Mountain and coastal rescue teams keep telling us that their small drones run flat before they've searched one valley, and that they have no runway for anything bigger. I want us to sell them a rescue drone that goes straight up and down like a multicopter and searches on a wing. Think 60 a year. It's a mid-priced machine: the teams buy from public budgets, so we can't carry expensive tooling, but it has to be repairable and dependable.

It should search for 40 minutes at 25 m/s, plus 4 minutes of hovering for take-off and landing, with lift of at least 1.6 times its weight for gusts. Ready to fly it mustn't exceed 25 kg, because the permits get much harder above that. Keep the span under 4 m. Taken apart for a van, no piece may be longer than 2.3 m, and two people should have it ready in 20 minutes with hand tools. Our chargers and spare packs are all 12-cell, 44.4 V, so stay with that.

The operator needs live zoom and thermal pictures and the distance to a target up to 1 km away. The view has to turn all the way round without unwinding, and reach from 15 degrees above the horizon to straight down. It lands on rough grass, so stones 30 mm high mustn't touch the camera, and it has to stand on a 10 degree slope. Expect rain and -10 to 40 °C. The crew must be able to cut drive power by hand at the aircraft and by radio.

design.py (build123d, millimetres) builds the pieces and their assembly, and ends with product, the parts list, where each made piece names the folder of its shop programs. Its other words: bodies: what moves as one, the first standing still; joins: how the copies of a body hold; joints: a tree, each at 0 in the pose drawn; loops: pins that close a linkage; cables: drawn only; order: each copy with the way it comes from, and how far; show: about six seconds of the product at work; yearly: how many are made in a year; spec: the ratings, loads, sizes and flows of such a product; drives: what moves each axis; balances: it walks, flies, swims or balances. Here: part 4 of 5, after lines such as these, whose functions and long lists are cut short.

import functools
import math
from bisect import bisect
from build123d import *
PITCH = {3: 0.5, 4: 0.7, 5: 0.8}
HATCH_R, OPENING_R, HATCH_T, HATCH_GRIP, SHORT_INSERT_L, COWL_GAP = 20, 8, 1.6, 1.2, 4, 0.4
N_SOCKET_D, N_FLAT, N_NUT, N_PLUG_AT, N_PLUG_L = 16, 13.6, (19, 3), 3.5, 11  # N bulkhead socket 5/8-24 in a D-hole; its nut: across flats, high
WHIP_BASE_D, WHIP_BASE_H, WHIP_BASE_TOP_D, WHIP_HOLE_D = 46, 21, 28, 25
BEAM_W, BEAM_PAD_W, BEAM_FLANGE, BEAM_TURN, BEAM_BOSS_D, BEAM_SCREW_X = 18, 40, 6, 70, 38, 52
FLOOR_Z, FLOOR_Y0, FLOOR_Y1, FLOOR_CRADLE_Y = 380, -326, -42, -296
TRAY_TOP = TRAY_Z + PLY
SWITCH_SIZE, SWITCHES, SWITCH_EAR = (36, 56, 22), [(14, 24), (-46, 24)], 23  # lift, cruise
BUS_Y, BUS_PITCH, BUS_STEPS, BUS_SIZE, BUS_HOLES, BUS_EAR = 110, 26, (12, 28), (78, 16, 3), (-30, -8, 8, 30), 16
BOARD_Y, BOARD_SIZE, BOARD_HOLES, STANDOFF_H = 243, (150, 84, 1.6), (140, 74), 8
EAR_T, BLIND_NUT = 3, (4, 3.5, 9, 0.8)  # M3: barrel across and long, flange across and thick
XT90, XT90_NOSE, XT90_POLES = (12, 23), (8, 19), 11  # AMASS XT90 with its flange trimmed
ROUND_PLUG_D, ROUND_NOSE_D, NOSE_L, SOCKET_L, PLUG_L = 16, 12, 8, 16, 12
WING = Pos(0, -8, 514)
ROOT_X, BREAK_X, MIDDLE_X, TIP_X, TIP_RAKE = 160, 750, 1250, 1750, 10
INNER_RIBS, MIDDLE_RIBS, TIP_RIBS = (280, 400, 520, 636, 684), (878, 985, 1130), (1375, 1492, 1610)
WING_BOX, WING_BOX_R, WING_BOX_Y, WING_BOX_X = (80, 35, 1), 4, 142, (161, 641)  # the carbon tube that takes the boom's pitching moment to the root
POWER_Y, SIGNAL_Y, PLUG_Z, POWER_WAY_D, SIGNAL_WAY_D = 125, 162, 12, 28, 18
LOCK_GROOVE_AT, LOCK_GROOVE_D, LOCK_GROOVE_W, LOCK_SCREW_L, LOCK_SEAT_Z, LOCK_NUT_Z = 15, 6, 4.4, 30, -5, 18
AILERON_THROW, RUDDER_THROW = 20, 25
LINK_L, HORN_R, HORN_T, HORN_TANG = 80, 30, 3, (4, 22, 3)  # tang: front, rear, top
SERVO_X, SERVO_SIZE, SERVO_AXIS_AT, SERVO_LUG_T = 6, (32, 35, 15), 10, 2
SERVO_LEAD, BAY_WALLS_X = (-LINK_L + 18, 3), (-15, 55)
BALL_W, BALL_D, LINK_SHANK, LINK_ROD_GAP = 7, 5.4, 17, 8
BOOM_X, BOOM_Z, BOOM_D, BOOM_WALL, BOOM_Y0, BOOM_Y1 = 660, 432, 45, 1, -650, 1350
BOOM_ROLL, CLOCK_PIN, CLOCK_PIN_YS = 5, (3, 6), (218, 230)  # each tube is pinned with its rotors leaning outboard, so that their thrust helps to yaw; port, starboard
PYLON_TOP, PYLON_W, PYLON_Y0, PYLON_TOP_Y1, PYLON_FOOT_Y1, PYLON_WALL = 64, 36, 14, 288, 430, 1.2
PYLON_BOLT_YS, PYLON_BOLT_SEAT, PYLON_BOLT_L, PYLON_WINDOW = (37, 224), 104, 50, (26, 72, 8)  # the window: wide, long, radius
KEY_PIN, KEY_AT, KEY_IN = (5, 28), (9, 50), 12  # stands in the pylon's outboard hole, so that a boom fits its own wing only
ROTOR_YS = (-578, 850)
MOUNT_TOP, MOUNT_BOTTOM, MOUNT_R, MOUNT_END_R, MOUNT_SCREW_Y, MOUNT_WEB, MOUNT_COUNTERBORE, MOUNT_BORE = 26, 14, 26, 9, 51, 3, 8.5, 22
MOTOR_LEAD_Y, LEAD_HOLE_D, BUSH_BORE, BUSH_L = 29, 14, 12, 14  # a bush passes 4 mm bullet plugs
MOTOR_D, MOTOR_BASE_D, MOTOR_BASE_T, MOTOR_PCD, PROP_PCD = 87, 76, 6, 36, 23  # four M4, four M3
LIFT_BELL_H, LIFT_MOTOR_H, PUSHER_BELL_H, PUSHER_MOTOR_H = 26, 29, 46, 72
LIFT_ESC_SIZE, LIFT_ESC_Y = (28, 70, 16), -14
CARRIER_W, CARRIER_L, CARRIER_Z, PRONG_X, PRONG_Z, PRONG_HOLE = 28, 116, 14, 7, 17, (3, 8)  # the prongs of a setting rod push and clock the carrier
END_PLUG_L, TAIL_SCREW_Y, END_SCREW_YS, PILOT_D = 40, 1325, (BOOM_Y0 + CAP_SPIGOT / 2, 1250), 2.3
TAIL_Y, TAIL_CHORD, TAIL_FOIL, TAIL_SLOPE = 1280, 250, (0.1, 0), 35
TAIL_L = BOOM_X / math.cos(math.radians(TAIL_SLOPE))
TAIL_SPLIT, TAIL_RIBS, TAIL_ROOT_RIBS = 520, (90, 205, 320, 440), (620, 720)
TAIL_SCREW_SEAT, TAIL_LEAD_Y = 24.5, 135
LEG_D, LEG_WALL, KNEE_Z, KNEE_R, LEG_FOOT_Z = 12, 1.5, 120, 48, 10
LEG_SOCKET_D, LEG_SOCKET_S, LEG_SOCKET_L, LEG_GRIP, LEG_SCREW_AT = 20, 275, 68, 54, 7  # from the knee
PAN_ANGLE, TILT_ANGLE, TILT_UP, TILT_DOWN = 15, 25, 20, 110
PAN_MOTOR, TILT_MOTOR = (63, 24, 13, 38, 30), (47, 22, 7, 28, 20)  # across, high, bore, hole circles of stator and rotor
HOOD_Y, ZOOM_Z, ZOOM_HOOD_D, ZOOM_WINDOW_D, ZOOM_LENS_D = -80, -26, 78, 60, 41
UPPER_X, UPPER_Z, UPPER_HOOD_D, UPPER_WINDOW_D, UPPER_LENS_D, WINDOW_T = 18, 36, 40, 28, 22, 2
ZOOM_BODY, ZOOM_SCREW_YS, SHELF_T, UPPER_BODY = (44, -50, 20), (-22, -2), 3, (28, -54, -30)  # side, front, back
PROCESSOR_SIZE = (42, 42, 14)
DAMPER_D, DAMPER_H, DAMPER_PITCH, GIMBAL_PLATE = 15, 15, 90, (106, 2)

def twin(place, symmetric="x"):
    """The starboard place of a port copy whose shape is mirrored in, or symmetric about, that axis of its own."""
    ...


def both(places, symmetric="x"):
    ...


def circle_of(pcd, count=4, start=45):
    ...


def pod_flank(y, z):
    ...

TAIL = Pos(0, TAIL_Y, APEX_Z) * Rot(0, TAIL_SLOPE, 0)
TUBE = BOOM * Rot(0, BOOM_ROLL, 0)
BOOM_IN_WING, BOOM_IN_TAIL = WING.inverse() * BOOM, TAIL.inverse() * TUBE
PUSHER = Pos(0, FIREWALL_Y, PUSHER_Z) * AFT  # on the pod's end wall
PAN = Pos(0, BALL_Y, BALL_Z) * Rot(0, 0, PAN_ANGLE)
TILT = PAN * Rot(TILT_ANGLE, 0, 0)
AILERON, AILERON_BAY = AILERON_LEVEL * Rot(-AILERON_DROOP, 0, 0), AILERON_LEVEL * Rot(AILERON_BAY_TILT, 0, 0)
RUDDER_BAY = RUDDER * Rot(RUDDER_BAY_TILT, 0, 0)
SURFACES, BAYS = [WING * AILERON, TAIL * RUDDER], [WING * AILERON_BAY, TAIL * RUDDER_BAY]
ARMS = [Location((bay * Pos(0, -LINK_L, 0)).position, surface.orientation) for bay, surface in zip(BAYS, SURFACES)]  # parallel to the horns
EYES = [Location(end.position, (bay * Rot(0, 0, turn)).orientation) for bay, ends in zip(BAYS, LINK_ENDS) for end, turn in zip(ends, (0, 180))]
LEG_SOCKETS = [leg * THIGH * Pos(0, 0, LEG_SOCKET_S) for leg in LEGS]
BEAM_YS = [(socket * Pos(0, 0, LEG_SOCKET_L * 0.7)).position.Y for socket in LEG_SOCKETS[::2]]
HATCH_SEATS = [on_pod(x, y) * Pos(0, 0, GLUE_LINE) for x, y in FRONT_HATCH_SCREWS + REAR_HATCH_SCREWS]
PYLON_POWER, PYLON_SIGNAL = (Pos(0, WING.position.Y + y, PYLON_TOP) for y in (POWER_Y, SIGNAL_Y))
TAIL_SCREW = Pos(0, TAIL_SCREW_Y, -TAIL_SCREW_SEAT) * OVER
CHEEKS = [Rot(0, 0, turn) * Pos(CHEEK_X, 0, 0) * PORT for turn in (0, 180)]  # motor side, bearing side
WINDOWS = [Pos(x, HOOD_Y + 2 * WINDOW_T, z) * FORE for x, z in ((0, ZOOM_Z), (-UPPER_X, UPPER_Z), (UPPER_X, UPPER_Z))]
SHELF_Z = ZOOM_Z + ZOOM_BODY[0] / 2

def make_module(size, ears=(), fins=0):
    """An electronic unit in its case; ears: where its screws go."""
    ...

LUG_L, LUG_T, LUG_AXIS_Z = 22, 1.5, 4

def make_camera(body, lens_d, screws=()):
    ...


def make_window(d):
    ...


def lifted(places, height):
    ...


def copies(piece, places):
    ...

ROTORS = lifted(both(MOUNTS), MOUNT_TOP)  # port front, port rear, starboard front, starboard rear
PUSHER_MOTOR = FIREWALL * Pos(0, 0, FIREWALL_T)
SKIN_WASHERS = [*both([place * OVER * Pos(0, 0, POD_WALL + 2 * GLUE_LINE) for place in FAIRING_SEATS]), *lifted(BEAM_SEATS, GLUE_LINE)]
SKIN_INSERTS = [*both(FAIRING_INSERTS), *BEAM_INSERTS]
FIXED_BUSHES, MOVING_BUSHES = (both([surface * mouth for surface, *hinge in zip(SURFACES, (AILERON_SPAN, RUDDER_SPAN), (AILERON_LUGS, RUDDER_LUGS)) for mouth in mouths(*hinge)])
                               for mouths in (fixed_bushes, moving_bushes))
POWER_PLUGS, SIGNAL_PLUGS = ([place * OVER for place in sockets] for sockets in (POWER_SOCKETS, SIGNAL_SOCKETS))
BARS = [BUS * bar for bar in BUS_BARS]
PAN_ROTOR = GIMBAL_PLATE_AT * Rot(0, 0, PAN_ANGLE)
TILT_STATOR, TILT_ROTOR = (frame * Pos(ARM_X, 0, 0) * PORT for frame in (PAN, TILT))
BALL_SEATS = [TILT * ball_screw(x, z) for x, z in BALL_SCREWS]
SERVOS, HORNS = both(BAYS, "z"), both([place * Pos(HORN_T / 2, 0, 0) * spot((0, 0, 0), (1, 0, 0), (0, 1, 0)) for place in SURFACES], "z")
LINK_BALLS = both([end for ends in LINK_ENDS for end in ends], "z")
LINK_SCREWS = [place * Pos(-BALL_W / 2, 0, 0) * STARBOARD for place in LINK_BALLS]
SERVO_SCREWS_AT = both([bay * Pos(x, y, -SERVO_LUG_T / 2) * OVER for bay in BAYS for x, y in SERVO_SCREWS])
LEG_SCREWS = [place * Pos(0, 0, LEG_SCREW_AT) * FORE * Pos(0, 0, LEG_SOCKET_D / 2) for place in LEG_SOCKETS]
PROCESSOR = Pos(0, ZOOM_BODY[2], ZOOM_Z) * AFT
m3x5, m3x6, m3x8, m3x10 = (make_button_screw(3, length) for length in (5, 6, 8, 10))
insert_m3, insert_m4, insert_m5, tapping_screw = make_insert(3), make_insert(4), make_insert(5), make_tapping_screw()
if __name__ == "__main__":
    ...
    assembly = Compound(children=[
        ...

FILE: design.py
        *copies(insert_m3, BALL_SEATS),  # Ball insert
        *copies(m3x8, lifted(BALL_SEATS, 2.5)),  # Ball screw
        TILT * Pos(0, 0, ZOOM_Z) * make_camera(ZOOM_BODY, ZOOM_LENS_D, ZOOM_SCREW_YS),  # Zoom camera-1
        TILT * PROCESSOR * make_module(PROCESSOR_SIZE, fins=6),  # Video processor-1
        *copies(m3x8, [TILT * Pos(0, y, SHELF_Z + SHELF_T) for y in ZOOM_SCREW_YS]),  # Camera screw
        TILT * Pos(-UPPER_X, 0, UPPER_Z) * make_camera(UPPER_BODY, UPPER_LENS_D),  # Thermal camera-1
        TILT * Pos(UPPER_X, 0, UPPER_Z) * make_camera(UPPER_BODY, UPPER_LENS_D),  # Laser ranger-1
        TILT * WINDOWS[0] * make_window(ZOOM_WINDOW_D),  # Zoom window-1
        TILT * WINDOWS[1] * make_window(UPPER_WINDOW_D),  # Thermal window-1
        TILT * WINDOWS[2] * make_window(UPPER_WINDOW_D),  # Laser window-1
    ])


# ================================================================ The product

def made(name, material, finish):
    return {"folder": name.lower().replace(" ", "_"), "material": material, "finish": finish}


def bought(what, material, finish, grams, *threads, **more):
    return {"bought": what, "material": material, "finish": finish, "grams": grams, **({"threads": list(threads)} if threads else {}), **more}


def thread(d, start, end, male=False, pitch=None):
    return {"male": male, "d": d, "pitch": pitch or PITCH[d], "from": list(start), "to": list(end)}


def tapped(m, points, z, depth):
    return [thread(m, (x, y, z), (x, y, z + depth)) for x, y in points]


def motor(name, what, height, grams):
    return {f"{name} base": bought(what, "aluminium 7075", "black anodised", round(0.2 * grams), *tapped(4, circle_of(MOTOR_PCD), 0, MOTOR_BASE_T)),
            f"{name} windings": bought(what, "copper on silicon steel", "copper", round(0.45 * grams)),
            f"{name} bell": bought(what, "aluminium and steel", "black anodised", round(0.35 * grams), *tapped(3, circle_of(PROP_PCD), height, -6.5))}


def gimbal_motor(name, what, size, grams):
    return {f"{name} stator": bought(what, "aluminium and copper", "black anodised", round(0.6 * grams), *tapped(3, circle_of(size[3]), 0, -6)),
            f"{name} rotor": bought(what, "aluminium and steel", "black anodised", round(0.4 * grams), *tapped(3, circle_of(size[4]), -size[1], 6))}


def of(name, *numbers):
    return [f"{name}-{k}" for k in numbers or [1]]


def lot(name, k, each):
    """The kth set of so many copies."""
    return of(name, *range((k - 1) * each + 1, k * each + 1))


def xyz(place, x=0.0, y=0.0, z=0.0):
    return [round(v, 3) for v in (place * Pos(x, y, z)).position]


def way(place, x=0.0, y=0.0, z=1.0):
    return [round(v, 6) for v in ((place * Pos(x, y, z)).position - place.position).normalized()]


def joined(how, to, *names):
    return [[name, to, how] for name in names]


def put(names, direction=None, travel=30):
    return {"put": [names] if isinstance(names, str) else names, **({"from": list(direction), "travel": travel} if direction else {})}


def each(names, places, travel=30):
    """A step for each copy, which comes down its place's z."""
    return [put(name, way(place), travel) for name, place in zip(names, places)]


def through_hatch(names, *moves):
    """A step whose way out, after these moves, is up through one of the pod's openings."""
    return {"put": names, "path": [*map(list, moves), [0, 0, 260]]}


def group(name, *steps):
    return {"group": name, "steps": list(steps)}


ABOVE, BELOW, AHEAD, BEHIND = (0, 0, 1), (0, 0, -1), (0, -1, 0), (0, 1, 0)
SIDES = ("Port", "Starboard")
GREY, BLACK, BARE = "#d9dee7 paint", "#1c1f1d paint", "black plastic"
PAINTED = ["Front hatch", "Rear hatch", "Gimbal hatch", "Cowl", "Pylon", "Boom cuff",
           *(f"{side} {name}" for side in SIDES for name in ("wing fairing", "inner wing", "middle wing", "tip wing", "aileron", "tail panel", "tail root", "ruddervator"))]
LEG_BEAMS, FITTINGS = ["Front leg beam", "Rear leg beam"], ["Floor cradle", "Gimbal cradle", "Tray cradle", "Pitot block"]
SERVO = "digital wing servo 15 mm, 8.4 V, 2.5 N m, 3.3 A at stall, steel gears 300:1, ball bearings, sealed, with 30 mm arm"
SLIP_RING_NAME, BALL_LINK = "capsule slip ring 12.4 mm, 12 circuits, 2 A", "ball link M3 with steel ball"
SWITCH_EXTRAS = "anti-spark, arming and stop inputs, voltage and current outputs, and a battery tap fused at 7.5 A"
STANDARD = {f"INSERT M3x{SHORT_INSERT_L}": ["Hatch insert"], "INSERT M3x6": ["Tray insert", "Yoke insert", "Ball insert"], "INSERT M5x10": ["Bus insert"],
            "INSERT M4x8": ["Firewall insert", "Skin insert", "Gimbal insert", "Damper insert", "Weight insert"],
            "ISO7089 M4": ["Skin washer"], "ISO2338 {}x{}".format(*CLOCK_PIN): ["Boom pin"], "ISO2338 {}x{}".format(*KEY_PIN): ["Pylon pin"],
            "ISO7380 M3x5": ["Hatch screw", "Board screw"], "ISO7380 M3x6": ["Pan stator screw", "Carrier screw"], "ISO7380 M3x10": ["Tray screw", "Link screw", "Tilt stator screw"], "ISO7380 M3x20": ["Leg screw"],
            "ISO7380 M3x8": ["Standoff screw", "Cowl screw", "Yoke screw", "Cheek screw", "Tilt rotor screw", "Trunnion screw", "Ball screw", "Camera screw"],
            "ISO7380 M4x6": ["Damper screw"], "ISO7380 M4x8": ["Apex screw", "Motor screw"], "ISO7380 M4x12": ["Mount screw", "Skin screw"],
            "ISO7380 M4x16": ["Tail screw", "Gimbal screw", "Firewall screw"], "ISO7380 M5x12": ["Lug screw"], "ISO4762 M3x8": ["Equipment screw"], "ISO4762 M3x20": ["Propeller screw"],
            "ISO4762 M3x30": ["Pusher screw"], "ISO4762 M4x20": ["Weight screw"], f"ISO4762 M4x{LOCK_SCREW_L}": ["Lock screw"], f"ISO4762 M5x{PYLON_BOLT_L}": ["Pylon bolt"],
            "ISO10511 M4": ["Lock nut", "Tail nut"], "ISO4032 M3": ["Pushrod nut"], "TAPPING 2.9x9.5": ["Servo screw", "Cover screw", "End screw", "Bus cover screw"],
            f"ROD M3x{LINK_L - 2 * LINK_ROD_GAP}": ["Pushrod"], "BEARING 6804": ["Tilt bearing inner ring", "Tilt bearing outer ring"]}
N_THREAD = 25.4 / 24

pieces = {
    "Pod": made("Pod", "PA6", GREY),
    **{name: made(name, "PA12", GREY) for name in PAINTED},
    **{name: made(name, "PA12", BLACK) for name in ("Gimbal yoke", "Gimbal cheek", "Ball back", "Ball front")},
    **{name: made(name, "PA12", BARE) for name in (*LEG_BEAMS, *FITTINGS, "Firewall block", "Bus block", "Bus cover", "Joiner ring", "Boom plug")},
    **{name: made(name, "plywood", "birch") for name in ("Front frame", "Rear frame", "Main bulkhead", "Inlet baffle", "Battery floor", "Battery stop", "Power tray", "Avionics tray")},
    **{name: made(name, "aluminium 6061-T6", "black anodised") for name in ("Motor mount", "Propeller plate", "Gimbal plate")},
    "Leg": made("Leg", "alloy steel 42CrMo4", BLACK),
    **{name: made(name, "aluminium 6061-T6", "aluminium") for name in ("Trunnion", "Bearing housing", "Foot")},
    "Balance weight": made("Balance weight", "brass C360", "brass"),
    "Leg socket": {**made("Leg socket", "aluminium 6061-T6", "black anodised"), "threads": [thread(3, (0, LEG_D / 2, LEG_SCREW_AT), (0, LEG_SOCKET_D / 2, LEG_SCREW_AT))]},
    "Controller carrier": made("Controller carrier", "aluminium 6061-T6", "aluminium"),
    "Pylon bush": made("Pylon bush", "aluminium 6061-T6", "grey anodised"),
    "Pylon nut": made("Pylon nut", "stainless steel 303", "stainless steel"),
    "Firewall": made("Firewall", "aluminium 6061-T6", "black anodised"),
    "Horn": made("Horn", "aluminium 6061-T6", "black anodised"),
    "Servo cover": made("Servo cover", "aluminium 5052-H32", GREY),
    "Apex plate": made("Apex plate", "aluminium 5052-H32", "aluminium"),
    "Boom": made("Boom", "aluminium 6061-T6", GREY),
    "Boom collar": made("Boom collar", "aluminium 6061-T6", "grey anodised"),
    "Boom cap": made("Boom cap", "PA6", BARE),
    "Foot pad": made("Foot pad", "rubber EPDM", "black rubber"),
    "Whip base": made("Whip base", "PA12", "#f0552d paint"),
    "Lock pin": made("Lock pin", "stainless steel 303", "stainless steel"),
    "Aileron wire": made("Aileron wire", "stainless steel 304", "stainless steel"),
    "Ruddervator wire": made("Ruddervator wire", "stainless steel 304", "stainless steel"),
    "Bus bar": made("Bus bar", "copper", "tin"),
    "Supply board": made("Supply board", "FR4", "green"),
    **{name: {"bought": size} for size, names in STANDARD.items() for name in names},
    **motor("Lift motor", "brushless outrunner motor 8114, 150 KV, 44.4 V, 70 A peak", LIFT_MOTOR_H, 440),
    **motor("Pusher motor", "brushless outrunner motor 8025, 115 KV, 44.4 V, 60 A peak", PUSHER_MOTOR_H, 680),
    **gimbal_motor("Pan", "hollow-shaft gimbal motor 5208, 12 V, 0.35 N m, with absolute encoder", PAN_MOTOR, 190),
    **gimbal_motor("Tilt", "hollow-shaft gimbal motor 4108, 12 V, 0.2 N m, with absolute encoder", TILT_MOTOR, 120),
    "Clockwise propeller": bought("carbon propeller 26 x 10, clockwise", "carbon fibre", "#25262e plastic", 75),
    "Anticlockwise propeller": bought("carbon propeller 26 x 10, anticlockwise", "carbon fibre", "#25262e plastic", 75),
    "Pusher propeller": bought("carbon pusher propeller 28 x 16", "carbon fibre", "#25262e plastic", 170),
    "Lift controller": bought("brushless speed controller 60 A, 80 A peak, 12S, potted, with heat plate, and bullet plugs on all its leads", "aluminium", "black anodised", 70),
    "Cruise controller": bought("brushless speed controller 80 A, 12S, with current limit and heat sink", "aluminium", "black anodised", 130),
    "Main switch": bought(f"solid-state main switch 60 V 200 A, 300 A peak, with 200 A fuse, {SWITCH_EXTRAS}", "aluminium", "red anodised", 75),
    "Cruise switch": bought(f"solid-state main switch 60 V 100 A, with 70 A fuse, {SWITCH_EXTRAS}", "aluminium", "red anodised", 75),
    "Lift battery": bought("lithium polymer battery 12S 44.4 V 10 Ah 25C, with protection board and thermistor", "lithium cells", "#2a3f77 plastic", 2800),
    "Cruise battery": bought("lithium-ion battery 12S 44.4 V 30 Ah, with protection board and thermistor", "lithium cells", "#2a3f77 plastic", 5100),
    "Battery strap": bought("hook-and-loop battery strap 25 x 650 with buckle", "nylon webbing", "black", 14, flexible=True),
    "Power socket": bought("XT90 socket, 90 A, 120 A peak", "PA6 and brass", "yellow plastic", 8),
    "Power plug": bought("XT90 plug, 90 A, 120 A peak", "PA6 and brass", "yellow plastic", 8),
    "Battery plug": bought("XT90-S anti-spark plug, 90 A, 120 A peak", "PA6 and brass", "yellow plastic", 9),
    "Signal socket": bought("round push-pull socket 16 mm, 12 poles, keyed, 5 A", "brass", "nickel", 9),
    "Signal plug": bought("round push-pull plug 16 mm, 12 poles, keyed, 5 A", "brass", "nickel", 9),
    "Cable lug": bought("bare ring terminal 10 mm2, M5", "copper", "tin", 4),
    "Standoff": bought("hexagon standoff M3 x 8, female-female, 5.5 across flats, brass", "brass", "brass", 1.41, *tapped(3, [(0, 0)], 0, 4), *tapped(3, [(0, 0)], STANDOFF_H, -4)),
    "Equipment nut": bought("blind nut M3 for plywood, ribbed barrel 4 x 3.5, flange 9", "steel", "zinc", 0.5, *tapped(3, [(0, 0)], BLIND_NUT[1], -BLIND_NUT[1] - BLIND_NUT[3])),
    "Arming switch": bought("sealed locking toggle switch M6, two poles, 3 A", "brass", "nickel", 5, thread(6, (0, 0, 9), (0, 0, 0.5), True, 0.75)),
    "Switch nut": bought("thin nut M6 x 0.75, 8 across flats", "brass", "nickel", 0.5, thread(6, (0, 0, 0), (0, 0, 2), pitch=0.75)),
    "Autopilot": bought("autopilot 5 V 2.5 W, with damped gyros, accelerometers and barometer, on foam tape", "ABS", "orange plastic", 75),
    "Video radio": bought("video and data radio 12 V 8 W, with Ethernet and serial ports and heat sink", "aluminium", "aluminium", 95),
    "Telemetry radio": bought("telemetry and command radio 900 MHz, 12 V 4 W", "aluminium", "blue anodised", 40),
    "Whip": bought("glass-fibre whip antenna 375 mm with N plug", "glass fibre", BARE, 60, thread(N_SOCKET_D, (0, 0, 0), (0, 0, N_PLUG_L), pitch=N_THREAD)),
    "Antenna socket": bought(f"N bulkhead socket with flat, for a panel of {WHIP_BASE_H} mm", "brass", "nickel", 30,
                             thread(N_SOCKET_D, (0, 0, WHIP_BASE_H + N_PLUG_AT + N_PLUG_L), (0, 0, WHIP_BASE_H - 3), True, N_THREAD)),
    "Antenna nut": bought("serrated panel nut 5/8-24, 19 across flats", "brass", "nickel", 3, thread(N_SOCKET_D, (0, 0, 0), (0, 0, N_NUT[1]), pitch=N_THREAD)),
    "Navigation puck": bought("satellite receiver, 5 V, CAN, 70 mm puck", "ABS", "#2e3145 plastic", 50),
    "Compass": bought("three-axis compass, 5 V, with two CAN sockets", "ABS", BARE, 8),
    "Pitot": bought("pitot tube 6 mm with digital airspeed sensor, 5 V", "aluminium", "aluminium", 12),
    "Rangefinder": bought("laser rangefinder 40 m, 5 V, 24 mm barrel", "ABS", BARE, 15),
    "Main joiner": bought("roll-wrapped carbon tube 30 x 26 x 1480, ends chamfered", "carbon fibre", BARE, 404),
    "Rear joiner": bought("roll-wrapped carbon tube 16 x 12 x 440, ends chamfered", "carbon fibre", BARE, 60),
    "Torsion tube": bought("braided rectangular carbon tube 80 x 35 x 1 x 480, fibres at 45 degrees", "carbon fibre", BARE, 164),
    "Outer spar": bought("roll-wrapped carbon tube 26 x 23 x 1000, ground to telescope, ends chamfered", "carbon fibre", BARE, 173),
    "Rear pin": bought("roll-wrapped carbon tube 14 x 12 x 195, ends chamfered", "carbon fibre", BARE, 12),
    "Tail spar": bought("roll-wrapped carbon tube 16 x 14 x 730", "carbon fibre", BARE, 53),
    "Servo case": bought(SERVO, "aluminium", "black anodised", 40),
    "Servo output": bought(SERVO, "aluminium", "black anodised", 5, thread(3, (0, 0, -HORN_R), (HORN_T, 0, -HORN_R))),
    "Link eye": bought(BALL_LINK, "PA6-GF30", BARE, 0.6, thread(3, (0, LINK_SHANK, 0), (0, LINK_ROD_GAP - 2, 0))),
    "Link ball": bought(BALL_LINK, "steel", "nickel", 0.4),
    "Damper": bought("silicone gel isolator 15 x 15 M4, 2.5 N/mm, for 0.4 kg, stud 10 mm and tapped hole", "steel and silicone", "black rubber", 7.6,
                     thread(4, (0, 0, 0), (0, 0, -10), True), *tapped(4, [(0, 0)], DAMPER_H, -4.5)),
    "Gimbal controller": bought("two-axis gimbal controller 12 V 2 A, with a socket that passes the slip ring's Ethernet on", "ABS", BARE, 18),
    "Lead bush": bought(f"nylon cable bush {BUSH_BORE} x {LEAD_HOLE_D} x {BUSH_L}", "PA6", BARE, 0.4),
    "Cable bush": bought("nylon cable bush 9 x 12 x 18", "PA6", BARE, 1),
    "Firewall spacer": bought("glass-epoxy spacer 10 x 4.3 x 4", "FR4", "green", 0.5),
    "Hinge bush": bought("polymer plain bearing 2 x 3.5 x 3", "PA6", BARE, 0.03),
    "Slip ring bush": bought("silicone tube 7 x 10 x 4", "silicone", "black rubber", 0.2),
    "Knee sleeve": bought("rubber sleeve 12 x 15 x 38", "rubber EPDM", "black rubber", 3),
    "Slip ring body": bought(SLIP_RING_NAME, "ABS", BARE, 7),
    "Slip ring rotor": bought(SLIP_RING_NAME, "ABS", BARE, 2),
    "Zoom camera": bought("block camera, 10 x zoom, with gyro board, 12 V 3 W", "aluminium", "black anodised", 150, *tapped(3, [(0, y) for y in ZOOM_SCREW_YS], ZOOM_BODY[0] / 2, -6)),
    "Video processor": bought("video processor and encoder 12 V 4 W: two camera inputs, serial port, Ethernet, and 5 V 1 A for the sensors", "aluminium", "black anodised", 35),
    "Thermal camera": bought("thermal camera core 640 x 480 with lens, 5 V 1.5 W", "aluminium", "black anodised", 45),
    "Laser ranger": bought("laser ranging module 1200 m, 5 V 1 W", "aluminium", "black anodised", 35),
    "Zoom window": bought("coated optical window 60 x 2", "glass", "#1fb59a plastic", 14),
    "Thermal window": bought("germanium window 28 x 2", "glass", "#39424f plastic", 6.5),
    "Laser window": bought("coated optical window 28 x 2", "glass", "#39424f plastic", 3),
}

# ---- Bodies and joints
ROTOR_NAMES = ["port front rotor", "port rear rotor", "starboard front rotor", "starboard rear rotor"]
PROPELLERS = ["Clockwise propeller-1", "Anticlockwise propeller-1", "Anticlockwise propeller-2", "Clockwise propeller-2"]
SURFACE_COPIES = [f"{side} {name}-1" for side in SIDES for name in ("aileron", "ruddervator")]
SURFACE_NAMES = [name[:-2].lower() for name in SURFACE_COPIES]
HINGES, ARM_AXES, THROWS = both(SURFACES, "z"), both(ARMS, "z"), [AILERON_THROW, RUDDER_THROW] * 2

bodies = {"frame": ["Pod-1"], "pusher": ["Pusher motor bell-1", "Pusher propeller-1", "Propeller plate-5", *lot("Pusher screw", 1, 4)],
          "pan": ["Pan rotor-1", "Slip ring rotor-1", "Slip ring bush-1", "Gimbal yoke-1", "Tilt stator-1", "Trunnion-1", "Cable bush-1", "Tilt bearing inner ring-1", *lot("Yoke screw", 1, 4), *lot("Yoke insert", 1, 7),
                  *of("Gimbal cheek", 1, 2), *lot("Cheek screw", 1, 4), *lot("Tilt stator screw", 1, 4), *lot("Trunnion screw", 1, 3)],
          "tilt": ["Ball back-1", "Ball front-1", "Tilt rotor-1", "Tilt bearing outer ring-1", "Zoom camera-1", "Thermal camera-1", "Laser ranger-1", "Zoom window-1", "Thermal window-1",
                   "Laser window-1", "Video processor-1", "Bearing housing-1", "Balance weight-1", "Weight insert-1", "Weight screw-1",
                   *lot("Tilt rotor screw", 1, 4), *lot("Ball insert", 1, 4), *lot("Ball screw", 1, 4), *of("Camera screw", 1, 2)]}
joints = [{"name": "pusher", "type": "hinge", "on": "frame", "moves": "pusher", "at": xyz(PUSHER_MOTOR), "axis": way(PUSHER)},
          {"name": "pan", "type": "hinge", "on": "frame", "moves": "pan", "at": xyz(PAN_ROTOR), "axis": way(PAN)},
          {"name": "tilt", "type": "hinge", "on": "pan", "moves": "tilt", "at": xyz(TILT), "axis": way(TILT_STATOR), "range": [-TILT_UP - TILT_ANGLE, TILT_DOWN - TILT_ANGLE]}]
drives = [{"joint": "pusher", "by": ["Pusher motor base-1", "Pusher motor bell-1"], "rated": 3, "peak": 5, "speed": 4800 * 6},  # pushes forward when it turns clockwise, seen from behind
          {"joint": "pan", "by": ["Pan stator-1", "Pan rotor-1"], "rated": 0.2, "peak": 0.35, "speed": 90},
          {"joint": "tilt", "by": ["Tilt stator-1", "Tilt rotor-1"], "rated": 0.1, "peak": 0.2, "speed": 90}]
loops = []
for k, (name, place) in enumerate(zip(ROTOR_NAMES, ROTORS), 1):
    bodies[name] = [f"Lift motor bell-{k}", PROPELLERS[k - 1], f"Propeller plate-{k}", *lot("Propeller screw", k, 4)]
    joints.append({"name": name, "type": "hinge", "on": "frame", "moves": name, "at": xyz(place), "axis": way(place)})
    drives.append({"joint": name, "by": [f"Lift motor base-{k}", f"Lift motor bell-{k}"], "rated": 2.4, "peak": 4.2, "speed": 5200 * 6})  # 70 N each in hover at 3800 rpm, 130 N at most
for k, (name, hinge, arm, throw) in enumerate(zip(SURFACE_NAMES, HINGES, ARM_AXES, THROWS), 1):
    axis, servo, link = way(hinge, 1, 0, 0), f"{name} servo", f"{name} link"
    bodies[servo] = [f"Servo output-{k}", f"Link ball-{2 * k - 1}", f"Link screw-{2 * k - 1}"]
    bodies[link] = [f"Pushrod-{k}", *lot("Link eye", k, 2), *lot("Pushrod nut", k, 2)]
    bodies[name] = [SURFACE_COPIES[k - 1], f"Horn-{k}", f"Link ball-{2 * k}", f"Link screw-{2 * k}", *lot("Hinge bush", 4 + k, 4)]
    joints += [{"name": servo, "type": "hinge", "on": "frame", "moves": servo, "at": xyz(arm, SERVO_X), "axis": axis, "range": [-throw, throw]},
               {"name": link, "type": "hinge", "on": servo, "moves": link, "at": xyz(LINK_BALLS[2 * k - 2]), "axis": axis},
               {"name": name, "type": "hinge", "on": "frame", "moves": name, "at": xyz(hinge), "axis": axis}]
    loops.append({"between": [link, name], "at": xyz(LINK_BALLS[2 * k - 1]), "axis": axis})
    drives.append({"joint": servo, "by": [f"Servo case-{k}", f"Servo output-{k}"], "rated": 1, "peak": 2.5, "speed": 400})

# ---- Joins
# Screws in metal threads take thread locker, and those that are undone in the field have a nylon patch
# A lift controller is bonded to its carrier with heat-conducting epoxy, and the carrier lies on the boom's wall in heat paste
joins = [
    # The pod is flamed and primed where it is bonded. What goes inside is held in a jig and bedded on 0.5 to 1.5 of filled epoxy, which takes up the moulding's wall; drawn as a thin line
    *joined("glue", "Pod-1", *(f"{name}-1" for name in (*LEG_BEAMS, *FITTINGS, "Main bulkhead", "Inlet baffle", "Whip base", "Navigation puck")), *of("Front frame", 1, 2), *of("Rear frame", 1, 2), *of("Firewall block", 1, 2)),
    *joined("press", "Pod-1", *lot("Hatch insert", 1, 8)), *joined("glue", "Pitot block-1", "Pitot-1", "Compass-1"),
    ["Joiner ring-1", "Main joiner-1", "glue"],
    *([socket, f"{beam}-1", "glue"] for k, beam in enumerate(LEG_BEAMS, 1) for socket in lot("Leg socket", k, 2)),
    *([insert, f"{beam}-1", "press"] for k, beam in enumerate(LEG_BEAMS, 3) for insert in lot("Skin insert", k, 2)), *joined("press", "Gimbal hatch-1", *lot("Damper insert", 1, 4)),
    *joined("press", "Gimbal cradle-1", *of("Tray insert", 1, 2), *lot("Gimbal insert", 1, 4)), ["Rangefinder-1", "Gimbal cradle-1", "glue"], *joined("press", "Tray cradle-1", *of("Tray insert", 3, 4, 5, 6)),
    *joined("glue", "Battery floor-1", "Floor cradle-1", "Front leg beam-1", "Main bulkhead-1", *of("Battery stop", 1, 2)), *joined("glue", "Main bulkhead-1", *of("Power socket", 5, 6, 7)),
    *([strap, held, "tie"] for strap in of("Battery strap", 1, 2) for held in ("Battery floor-1", "Lift battery-1", "Cruise battery-1")),  # drawn tight through a buckle and shut by hook and loop
    *([f"Battery plug-{k}", f"Power socket-{k + 4}", "press"] for k in (1, 2, 3)),
    *([f"{kind} plug-{k + 1}", f"{kind} socket-{k + 1}", "press"] for kind, plugs in (("Power", POWER_PLUGS), ("Signal", SIGNAL_PLUGS)) for k in range(len(plugs))),
    *joined("glue", "Power tray-1", *lot("Equipment nut", 1, 6)), *joined("press", "Bus block-1", *lot("Bus insert", 1, 8)),
    *joined("glue", "Avionics tray-1", "Autopilot-1", "Video radio-1", "Telemetry radio-1", *of("Equipment nut", 7, 8)),
    *([f"{a}-{k}", f"{b}-{k}", "glue"] for k in range(1, 5) for a, b in (("Foot", "Leg"), ("Knee sleeve", "Leg"), ("Foot pad", "Foot"), ("Lift controller", "Controller carrier"), ("Lead bush", "Motor mount"))),
    *joined("glue", "Firewall-1", "Lead bush-5", *lot("Firewall spacer", 1, 4)),
    *(join for k, name in enumerate(SURFACE_COPIES, 1) for join in ([f"Horn-{k}", name, "glue"], *joined("press", name, *lot("Hinge bush", 4 + k, 4)))),
    *joined("glue", "Gimbal plate-1", "Gimbal controller-1", "Slip ring body-1"), ["Slip ring rotor-1", "Slip ring bush-1", "press"], *joined("press", "Gimbal yoke-1", "Slip ring bush-1", *lot("Yoke insert", 1, 7)),
    ["Tilt bearing inner ring-1", "Trunnion-1", "press"], ["Cable bush-1", "Trunnion-1", "glue"], *joined("glue", "Bearing housing-1", "Tilt bearing outer ring-1", "Ball back-1"),
    *joined("press", "Ball back-1", "Weight insert-1", *lot("Ball insert", 1, 4)),
    *joined("glue", "Ball front-1", "Thermal camera-1", "Laser ranger-1", "Zoom window-1", "Thermal window-1", "Laser window-1"), ["Video processor-1", "Zoom camera-1", "glue"],
]
for k, side in enumerate(SIDES, 1):
    fairing, inner, middle, tip, panel, root = (f"{side} {name}-1" for name in ("wing fairing", "inner wing", "middle wing", "tip wing", "tail panel", "tail root"))
    sockets, pins, bushes = lot("Signal socket", k, 4), lot("Lock pin", k, 2), lot("Hinge bush", k, 8)
    joins += [*joined("glue", fairing, "Pod-1", "Rear joiner-1", f"Power socket-{2 * k - 1}", sockets[0], f"Lock nut-{2 * k - 1}"), *joined("press", fairing, *lot("Skin insert", k, 2)),
              *joined("press", f"Firewall block-{k}", *lot("Firewall insert", k, 2)),
              *joined("glue", inner, pins[0], f"Torsion tube-{k}", f"Power socket-{2 * k}", *sockets[1:3], f"Lock nut-{2 * k}", *lot("Pylon bush", k, 2)),
              *joined("glue", middle, pins[1], f"Outer spar-{k}", f"Rear pin-{k}", tip), *joined("glue", tip, f"Outer spar-{k}", f"Aileron wire-{k}"),
              *joined("glue", panel, f"Tail spar-{k}", f"Ruddervator wire-{k}", root), *joined("glue", root, f"Tail spar-{k}"),
              *([bush, holder, "press"] for bush, holder in zip(bushes, (middle, middle, tip, tip, panel, panel, panel, root))),
              *joined("glue", f"Boom-{k}", f"Pylon-{k}", *lot("Boom cuff", k, 2), *of("Lead bush", 4 + 2 * k, 5 + 2 * k)),
              *joined("glue", f"Pylon-{k}", f"Boom pin-{k}", f"Pylon pin-{k}", *lot("Pylon nut", k, 2), *lot("Boom collar", k, 2)),
              *joined("glue", f"Boom plug-{k}", sockets[3], f"Tail nut-{k}")]


# ---- Order of assembly
def linkage(k):
    """Servo, cover and pushrod of the kth control surface."""
    under, inboard = way(SERVO_SCREWS_AT[2 * k - 1]), way(LINK_SCREWS[2 * k - 1])
    aft, ahead = (way(eye, 0, 1, 0) for eye in both(EYES)[2 * k - 2:2 * k])
    ends = [[f"Link eye-{n}", f"Link ball-{n}"] for n in (2 * k - 1, 2 * k)]
    return [put([f"Servo case-{k}", f"Servo output-{k}"], under, 40), put(lot("Servo screw", k, 2), under), put(f"Servo cover-{k}", under, 40), put(lot("Cover screw", k, 4), under),
            group(f"link {k}", put(f"Pushrod-{k}"), put(f"Pushrod nut-{2 * k - 1}", ahead, 20), put(f"Pushrod nut-{2 * k}", aft, 20), put(ends[0], ahead, 20), put(ends[1], aft, 20)),
            put(f"@link {k}", inboard, 20), put(lot("Link screw", k, 2), inboard, 20)]


def hung(k):
    """A control surface with its horn and bushes, brought into its cove."""
    mine, ahead = slice(4 * k - 4, 4 * k), [30 * v for v in way(HINGES[k - 1], 0, -1, 0)]
    bushes = [{"put": [name], "path": [[4 * v for v in way(place)], ahead]} for name, place in zip(lot("Hinge bush", 4 + k, 4), MOVING_BUSHES[mine])]
    return [*each(lot("Hinge bush", k, 4), FIXED_BUSHES[mine], 10), group(SURFACE_NAMES[k - 1], put(SURFACE_COPIES[k - 1]), put(f"Horn-{k}", way(HORNS[k - 1], 0, -1, 0), 25), *bushes),
            put(f"@{SURFACE_NAMES[k - 1]}", way(HINGES[k - 1], 0, 1, 0), 40)]


def side_groups(k):
    side, out = SIDES[k - 1], 3 - 2 * k
    outboard, inboard, down_tail, up_tail = (out, 0, 0), (-out, 0, 0), way(HINGES[2 * k - 1], 1, 0, 0), way(HINGES[2 * k - 1], -1, 0, 0)
    over_tube, under_tube = (way(both([TUBE])[k - 1], 0, 0, z) for z in (1, -1))
    sockets, pins, nuts = lot("Signal socket", k, 4), lot("Lock pin", k, 2), lot("Pylon nut", k, 2)
    collars, cuffs, rotors = lot("Boom collar", k, 2), lot("Boom cuff", k, 2), (2 * k - 1, 2 * k)
    return [
        group(f"inner wing {k}", put(f"{side} inner wing-1"), put(f"Torsion tube-{k}", inboard, 500), put(pins[0], inboard), put([sockets[2], f"Lock nut-{2 * k}"], outboard),
              put([f"Power socket-{2 * k}", sockets[1]], BELOW), put(lot("Pylon bush", k, 2), ABOVE, 60)),
        group(f"outer wing {k}", put(f"{side} middle wing-1"), put(f"Outer spar-{k}", inboard, 800), put([f"Rear pin-{k}", pins[1]], inboard, 150), put(f"{side} tip wing-1", outboard, 270),
              *hung(2 * k - 1), put(f"Aileron wire-{k}", way(HINGES[2 * k - 2], 1, 0, 0), 760), *linkage(2 * k - 1)),
        group(f"tail half {k}", put(f"{side} tail panel-1"), put(f"Tail spar-{k}", down_tail, 500), put(f"{side} tail root-1", down_tail, 270),
              *hung(2 * k), put(f"Ruddervator wire-{k}", up_tail, 730), *linkage(2 * k)),
        *(group(f"carrier {n}", put(f"Controller carrier-{n}"), put(f"Lift controller-{n}", under_tube)) for n in rotors),
        *(group(f"lift unit {n}", put([f"Lift motor {part}-{n}" for part in ("base", "windings", "bell")]), put(f"Motor mount-{n}", under_tube),
                put([f"Lead bush-{n}", *lot("Motor screw", n, 4)], under_tube)) for n in rotors),
        group(f"boom plug {k}", put(f"Boom plug-{k}"), put([f"Tail nut-{k}", sockets[3]], BEHIND, 40)),
        group(f"boom {k}", put(f"Pylon-{k}"), *({"put": [nut], "path": [[0, 0, -60], [0, along, 0]]} for nut, along in zip(nuts, (-80, 280))), put(f"Pylon pin-{k}", ABOVE),
              put(collars[0], AHEAD, 50), put(collars[1], BEHIND, 50), put(f"Boom-{k}", BEHIND, 1200), put(f"Boom pin-{k}", under_tube), put(cuffs[0], AHEAD, 650), put(cuffs[1], BEHIND, 950),
              {"put": of("Lead bush", 4 + 2 * k, 5 + 2 * k), "path": [[10 * v for v in over_tube], [0, 0, 50]]},
              put(f"@carrier {rotors[0]}", AHEAD, 140), put(f"@carrier {rotors[1]}", BEHIND, 600), put(lot("Carrier screw", k, 2), over_tube),
              *(step for n in rotors for step in (put(f"@lift unit {n}", over_tube), put(lot("Mount screw", n, 2), over_tube, 40))), put(f"Boom cap-{k}", AHEAD), put(f"@boom plug {k}", BEHIND, 120),
              put(lot("End screw", k, 2), under_tube)),
    ]


def rigged(k):
    """A side's panels and its boom. Each is brought within a hand's width, its plugs are pushed in, and it goes home over them."""
    outboard, plugs = (3 - 2 * k, 0, 0), lot("Signal plug", k, 4)
    return [put([f"Power plug-{2 * k - 1}", plugs[0]], outboard), put(f"@inner wing {k}", outboard, 620), put(f"Lock screw-{2 * k - 1}", BELOW, 45),
            put(plugs[2], outboard), put(f"@outer wing {k}", outboard, 280), put(f"Lock screw-{2 * k}", BELOW, 45),
            put([f"Power plug-{2 * k}", plugs[1]], BELOW), put(f"@boom {k}", BELOW), put(lot("Pylon bolt", k, 2), ABOVE, 70), put(plugs[3], BEHIND)]


TILT_OUT, BEARING_OUT, LENS_OUT, LENS_IN = way(TILT_STATOR), way(PAN * CHEEKS[1]), way(TILT, 0, -1, 0), way(TILT, 0, 1, 0)
DOWN_LEGS = [way(place, 0, 0, -1) for place in LEG_SOCKETS]
# Both joiners lie in the fairings while these are bonded, which lines them up, and are drawn out again for the trays; the order brings them once
order = [
    put("Pod-1"), *each(lot("Hatch insert", 1, 8), HATCH_SEATS), put("Navigation puck-1", ABOVE),
    group("nose", put("Pitot block-1"), put("Compass-1", ABOVE)), through_hatch(["@nose"], (0, 260, 0)), put("Pitot-1", AHEAD, 50),
    *(step for k, out in ((1, 1), (2, -1)) for step in (
        group(f"fairing {k}", put(f"{SIDES[k - 1]} wing fairing-1"), *each(lot("Skin insert", k, 2), SKIN_INSERTS[2 * k - 2:]),
              put([f"Lock nut-{2 * k - 1}", f"Power socket-{2 * k - 1}", f"Signal socket-{4 * k - 3}"], (out, 0, 0))),
        put(f"@fairing {k}", (out, 0, 0), 70),
        group(f"firewall block {k}", put(f"Firewall block-{k}"), put(lot("Firewall insert", k, 2), BEHIND)), through_hatch([f"@firewall block {k}"], (0, -220, 0), (-20 * out, 0, 0)),
        through_hatch([f"Front frame-{k}", f"Rear frame-{k}"], (-110 * out, 0, 0)))),
    *(group(beam.lower(), put(f"{beam}-1"), *each(lot("Skin insert", k, 2), SKIN_INSERTS[2 * k - 2:])) for k, beam in enumerate(LEG_BEAMS, 3)),
    *({**through_hatch([f"@{beam.lower()}"], (62, 0, 0)), "turn": {"at": [10 - round(pod_flank(y, FLOOR_Z)), round(y, 1), FLOOR_Z + 12], "axis": list(AHEAD), "angle": BEAM_TURN}} for beam, y in zip(LEG_BEAMS, BEAM_YS)),
    *(through_hatch([f"Skin {part}-{k}"], [16 * v for v in way(place)], (-math.copysign(60, place.position.X), 70, 0)) for part in ("washer", "screw") for k, place in enumerate(SKIN_WASHERS[:4], 1)),
    *each(lot("Skin washer", 2, 4), SKIN_WASHERS[4:]), *each(lot("Skin screw", 2, 4), SKIN_WASHERS[4:]),
    *(put(socket, down, 80) for socket, down in zip(lot("Leg socket", 1, 4), DOWN_LEGS)),
    group("gimbal cradle", put("Gimbal cradle-1"), put([*of("Tray insert", 1, 2), *lot("Gimbal insert", 1, 4), "Rangefinder-1"], ABOVE)),
    through_hatch(["@gimbal cradle"], (0, 0, 55), (0, -280, 0)),
    group("tray cradle", put("Tray cradle-1"), put(of("Tray insert", 3, 4, 5, 6), ABOVE)), put(["@tray cradle"], ABOVE, 260),
    through_hatch(["Inlet baffle-1"], (0, 100, 0)), put("Floor cradle-1", ABOVE, 260), through_hatch(["Battery floor-1"], (0, 0, 10), (0, -20, 0)), put(of("Battery stop", 1, 2), ABOVE, 200),
    group("bulkhead", put("Main bulkhead-1"), put(of("Power socket", 5, 6, 7), AHEAD)), through_hatch(["@bulkhead"], (0, 120, 0)),
    group("avionics", put("Avionics tray-1"), put(of("Equipment nut", 7, 8), BELOW), put(["Cruise controller-1", "Autopilot-1", "Video radio-1", "Telemetry radio-1", *lot("Standoff", 1, 4)], ABOVE),
          put(of("Equipment screw", 7, 8), ABOVE, 50), put(lot("Standoff screw", 1, 4), BELOW)),
    through_hatch(["@avionics"], (0, 0, 8), (0, -130, 0)),
    group("bus", put("Bus block-1"), put(lot("Bus insert", 1, 8), ABOVE), put(of("Bus bar", 1, 2), ABOVE)),
    group("power", put("Power tray-1"), put(lot("Equipment nut", 1, 6), BELOW), put(["Main switch-1", "Cruise switch-1"], ABOVE), put("@bus", ABOVE), put(lot("Equipment screw", 1, 6), ABOVE, 50)),
    through_hatch(["@power"], (0, 5, 0), (0, 0, 45), (0, 110, 0)), put(lot("Tray screw", 1, 6), ABOVE, 170),
    *(put(lot(name, k, 4), ABOVE, 170) for k in (1, 2) for name in ("Cable lug", "Lug screw")), put("Bus cover-1", ABOVE, 170), put(of("Bus cover screw", 1, 2), ABOVE, 170),
    put("Rear joiner-1", (1, 0, 0), 400), put("Supply board-1", ABOVE, 170), put(lot("Board screw", 1, 4), ABOVE, 170),
    group("front whip", put("Whip base-1"), put("Antenna socket-1", BELOW, 45), put("Antenna nut-1", ABOVE), put("Whip-1", ABOVE)), put("@front whip", ABOVE, 50),
    *(step for k in range(1, 5) for step in (group(f"leg {k}", put(f"Leg-{k}"), {"put": [f"Knee sleeve-{k}"], "along": f"Leg-{k}"}, put(f"Foot-{k}", BELOW), put(f"Foot pad-{k}", BELOW)),
                                             put(f"@leg {k}", DOWN_LEGS[k - 1], 70))),
    *each(lot("Leg screw", 1, 4), LEG_SCREWS),
    group("pusher", put([f"Pusher motor {part}-1" for part in ("base", "windings", "bell")]), put("Firewall-1", AHEAD), put(["Lead bush-5", *lot("Motor screw", 5, 4), *lot("Firewall spacer", 1, 4)], AHEAD)),
    put("@pusher", BEHIND), put(lot("Firewall screw", 1, 4), BEHIND, 80), put("Cowl-1", BEHIND, 100), put(of("Cowl screw", 1, 2), BEHIND, 70),
    group("pan drive", put("Gimbal plate-1"), put(["Pan stator-1", "Pan rotor-1"], BELOW), put([*lot("Pan stator screw", 1, 4), "Gimbal controller-1"], ABOVE),
          put(["Slip ring body-1", "Slip ring rotor-1"], ABOVE, 40)),
    group("yoke", put("Gimbal yoke-1"), put(of("Yoke insert", 1, 2), TILT_OUT), put(of("Yoke insert", *range(3, 8)), BEARING_OUT), put("Slip ring bush-1", ABOVE)),
    group("cameras", put("Ball front-1"), put(["Zoom window-1", "Thermal window-1", "Laser window-1"], LENS_OUT), put(["Zoom camera-1", "Thermal camera-1", "Laser ranger-1"], LENS_IN, 100),
          put(of("Camera screw", 1, 2), way(TILT), 80), put("Video processor-1", LENS_IN)),
    group("ball", put("Ball back-1"), put(["Weight insert-1", *lot("Ball insert", 1, 4)], LENS_OUT, 120), put("Balance weight-1", LENS_OUT, 130), put("Weight screw-1", LENS_OUT, 130),
          put(["Tilt stator-1", "Tilt rotor-1"], TILT_OUT), put(lot("Tilt rotor screw", 1, 4), BEARING_OUT, 90),
          put("Bearing housing-1", BEARING_OUT), put(["Tilt bearing inner ring-1", "Tilt bearing outer ring-1"], BEARING_OUT), put("@cameras", LENS_OUT, 70), put(lot("Ball screw", 1, 4), LENS_OUT)),
    group("turret", put("Gimbal hatch-1"), put(lot("Damper insert", 1, 4), ABOVE), put(lot("Damper", 1, 4), ABOVE), put("@pan drive", ABOVE, 60), put(lot("Damper screw", 1, 4), ABOVE),
          put("@yoke", BELOW, 40), put(lot("Yoke screw", 1, 4), BELOW, 270),
          put("@ball", BELOW, 170), put(lot("Tilt stator screw", 1, 4), TILT_OUT), put("Trunnion-1", BEARING_OUT), put(["Cable bush-1", *lot("Trunnion screw", 1, 3)], BEARING_OUT),
          put("Gimbal cheek-1", TILT_OUT), put(of("Cheek screw", 1, 2), TILT_OUT), put("Gimbal cheek-2", BEARING_OUT), put(of("Cheek screw", 3, 4), BEARING_OUT)),
    put("@turret", BELOW, 55), put(lot("Gimbal screw", 1, 4), BELOW, 25),
    *side_groups(1), *side_groups(2), group("main joiner", put("Main joiner-1"), put("Joiner ring-1", (-1, 0, 0), 920)), put("@main joiner", (1, 0, 0), 950), *rigged(1), *rigged(2),
    group("tail", put("@tail half 1"), put(of("Apex plate", 1, 2), way(TAIL, -1, 0, 0), 80), put(of("Apex screw", 1, 2), way(TAIL, 0, 0, -1)),
          put("@tail half 2", way(HINGES[3], 1, 0, 0), 80), put(of("Apex screw", 3, 4), way(twin(TAIL), 0, 0, -1))),
    put("@tail", BEHIND, 130), *each(of("Tail screw", 1, 2), both([TUBE * TAIL_SCREW])),
    put("Lift battery-1", ABOVE, 200), put("Cruise battery-1", ABOVE, 200), {"put": of("Battery strap", 1, 2), "in_place": "threaded"},
    {"put": of("Battery plug", 1, 2, 3), "path": [[0, -50, 0], [0, 0, 80]]}, put("Front hatch-1", ABOVE),
    group("rear hatch", put("Rear hatch-1"), put("Antenna socket-2", BELOW, 45), put("Antenna nut-2", ABOVE), put("Whip-2", ABOVE), put("Arming switch-1", BELOW), put("Switch nut-1", ABOVE)),
    put("@rear hatch", ABOVE, 40), *each(lot("Hatch screw", 1, 8), HATCH_SEATS),
    *each(PROPELLERS, ROTORS), *each(lot("Propeller plate", 1, 4), ROTORS), *each([lot("Propeller screw", k, 4) for k in range(1, 5)], ROTORS),
    put("Pusher propeller-1", BEHIND), put("Propeller plate-5", BEHIND), put(lot("Pusher screw", 1, 4), BEHIND, 40),
]


# ---- Cables
# Grey, white and blue cables of 5 and under have several cores. All are tied to trays and frames and end in their units' own plugs; ties and those plugs are left out
def cable(d, colour, *points, body="frame", frame=Location(), side=1):
    """points: (place, direction) in the frame; side -1 mirrors a port cable."""
    def mirrored(v):
        return [side * v[0], v[1], v[2]]
    return {"d": d, "finish": f"{colour} rubber", "through": [[body, mirrored(xyz(frame, *at)), mirrored(way(frame, *heading))] for at, heading in points]}


def slack(start, end, sway, bends):
    """Points of a lead that lies in waves, so that its plug can be drawn out."""
    start, run = Vector(start), Vector(end) - Vector(start)
    return [(tuple(start + run * (k + 0.5) / bends + Vector(sway) * (-1) ** k), tuple(run)) for k in range(bends)]


OUTBOARD, INBOARD, POLES = (1, 0, 0), (-1, 0, 0), (("red", -1), ("black", 1))
BOARD_TOP, SWITCH_Z, SWITCH_FRONT, SWITCH_BACK = TRAY_TOP + STANDOFF_H + BOARD_SIZE[2], TRAY_TOP + 12, SWITCHES[0][1] - SWITCH_SIZE[1] / 2, SWITCHES[0][1] + SWITCH_SIZE[1] / 2
BOARD_PLUGS = {"starboard": (-55, -34), "pitot": (-38, -34), "cruise": (-23, -34), "puck": (-8, -34), "rangefinder": (8, -34), "lift": (23, -34), "gimbal": (38.2, -34), "port": (55, -34),
               "telemetry": (-56, 36), "cruise controller": (-44, 36), "monitor": (-27, 36), "autopilot": (-7, 36), "pulses": (22, 36), "video": (54, 36)}


def board_plug(name):
    return BOARD_PLUGS[name][0], BOARD_Y + BOARD_PLUGS[name][1], BOARD_TOP


def boom_cables(side):
    boom, upright = {"frame": TUBE, "side": side}, Rot(0, -BOOM_ROLL, 0)
    power_y, signal_y, low, high = PYLON_POWER.position.Y, PYLON_SIGNAL.position.Y, -13, CARRIER_Z - 5

    def from_plug(x, y, z):
        return [(xyz(upright, x, y, PYLON_TOP - PLUG_L), way(upright, *BELOW)), ((x, y, (BOOM_D + BUSH_L) / 2), BELOW), ((x, y, z), BELOW)]

    def spare(x, to):
        return slack((x, power_y + to * 100, 0), (x, power_y + to * 400, 0), (0, 0, low), 8)

    leads = []
    for rotor_y, to in zip(ROTOR_YS, (-1, 1)):
        along, face, back, loop = (0, to, 0), rotor_y + LIFT_ESC_Y - to * LIFT_ESC_SIZE[1] / 2, rotor_y + LIFT_ESC_Y + LIFT_ESC_SIZE[1] / 2, rotor_y + 100
        leads += [cable(4, colour, *from_plug(pole * 2.1, power_y + to * 2.1, 14), ((pole * 7, power_y + to * 22, -4), along), *spare(pole * 7, to),
                        ((pole * 14, face - to * 100, -2), along), ((pole * 11, face, 1), along), **boom) for colour, pole in POLES]
        leads.append(cable(2.5, "white", *from_plug(-2, signal_y + to * 2, -2), ((-2, signal_y + to * 15, low), along), *spare(-2, to),
                           ((-13, face - to * 100, high), along), ((-12, face, high), along), **boom))
        # The phase leads lie in a loop, so that their bullet plugs come up through the bush when the motor is lifted
        leads += [cable(3.5, colour, ((at, back, high), BEHIND), ((at, loop, high), BEHIND), ((at / 2 + x, loop + (high - low) / 2, (high + low) / 2), BELOW), ((2 * x, loop, low), AHEAD),
                        ((2 * x, rotor_y + MOTOR_LEAD_Y + y - low, low), AHEAD), *(((x, rotor_y + MOTOR_LEAD_Y + y, z), ABOVE) for z in (0, MOUNT_TOP)), **boom)
                  for colour, at, (x, y) in zip(("blue", "yellow", "orange"), (6.5, -7.5, 10.5), circle_of(5, 3, 90))]
    return [*leads, cable(4, "grey", *from_plug(2, signal_y, 0), ((2, signal_y - low, low), BEHIND), *spare(2, 1), *(((0, ROTOR_YS[1] + y, -18.5), BEHIND) for y in (-80, 120)),
                          ((0, BOOM_Y1 - END_PLUG_L - 20, 0), BEHIND), ((0, BOOM_Y1 - SOCKET_L, 0), BEHIND), **boom)]


def side_cables(side):
    wing, tail = ({"frame": frame, "side": side} for frame in (WING, TAIL))
    wing_socket_z = (BOOM_IN_WING * PYLON_POWER).position.Z + SOCKET_L

    def in_box(beside, layer):
        """The torsion tube is the leads' conduit: power above (1), signals below (-1)."""
        return slack(*((x, WING_BOX_Y + beside, PLUG_Z + 8 * layer) for x in (WING_BOX_X[0] + 30, WING_BOX_X[1] - 30)), (0, -20 * layer, 0), 7)

    leads = boom_cables(side)
    for (colour, pole), bar in zip(POLES, BARS):
        y, lug = POWER_Y + pole * XT90_POLES / 2, (BUS_HOLES[-1] + LUG_L, bar.position.Y, bar.position.Z + BUS_SIZE[2] + LUG_AXIS_Z)
        leads += [cable(6, colour, (lug, OUTBOARD), ((82, (lug[1] + y) / 2 - 4, 486), ABOVE), *((xyz(WING, x, y, PLUG_Z), OUTBOARD) for x in (120, ROOT_X - SOCKET_L)), side=side),
                  cable(6, colour, ((ROOT_X + PLUG_L, y, PLUG_Z), OUTBOARD), *in_box(y - POWER_Y, 1), ((BOOM_X - 22, y, wing_socket_z + 22), OUTBOARD), ((BOOM_X, y, wing_socket_z), BELOW), **wing)]
    return [*leads,
            cable(5, "grey", (board_plug("port"), ABOVE),
                  (xyz(WING, 100, SIGNAL_Y, PLUG_Z), OUTBOARD), (xyz(WING, ROOT_X - SOCKET_L, SIGNAL_Y, PLUG_Z), OUTBOARD), side=side),
            cable(4, "grey", ((ROOT_X + PLUG_L, SIGNAL_Y - 3, PLUG_Z), OUTBOARD), *in_box(-3.5, -1), ((BOOM_X - 17, SIGNAL_Y - 3, wing_socket_z + 17), OUTBOARD),
                  ((BOOM_X, SIGNAL_Y - 3, wing_socket_z), BELOW), **wing),
            cable(4, "grey", ((ROOT_X + PLUG_L, SIGNAL_Y + 3, PLUG_Z), OUTBOARD), *in_box(3.5, -1), ((BOOM_X, SIGNAL_Y + 6, 16), OUTBOARD), ((BREAK_X - SOCKET_L, SIGNAL_Y, PLUG_Z), OUTBOARD), **wing),
            cable(4, "grey", ((BREAK_X + PLUG_L, SIGNAL_Y, PLUG_Z), OUTBOARD), *slack((BREAK_X + 35, WING_BOX_Y, PLUG_Z), (MIDDLE_RIBS[1] - 30, WING_BOX_Y, PLUG_Z), (0, -20, 0), 4),
                  *((xyz(AILERON_BAY, x, *SERVO_LEAD), way(AILERON_BAY, 1, 0, 0)) for x in (BAY_WALLS_X[0], SERVO_X)), **wing),
            cable(4, "grey", ((TAIL_L, BOOM_Y1 + PLUG_L - TAIL_Y, 0), BEHIND), ((TAIL_L, TAIL_LEAD_Y + 45, 13), BEHIND), ((TAIL_L, TAIL_LEAD_Y + 58, 0), BELOW), ((TAIL_L, TAIL_LEAD_Y + 45, -13), AHEAD),
                  ((TAIL_L - 22, TAIL_LEAD_Y, 0), INBOARD), ((TAIL_L - 40, TAIL_LEAD_Y, 0), INBOARD),
                  ((TAIL_RIBS[-1], 113, 1), INBOARD), *((xyz(RUDDER_BAY, x, *SERVO_LEAD), INBOARD) for x in (BAY_WALLS_X[1], SERVO_X + SERVO_SIZE[0])), **tail)]
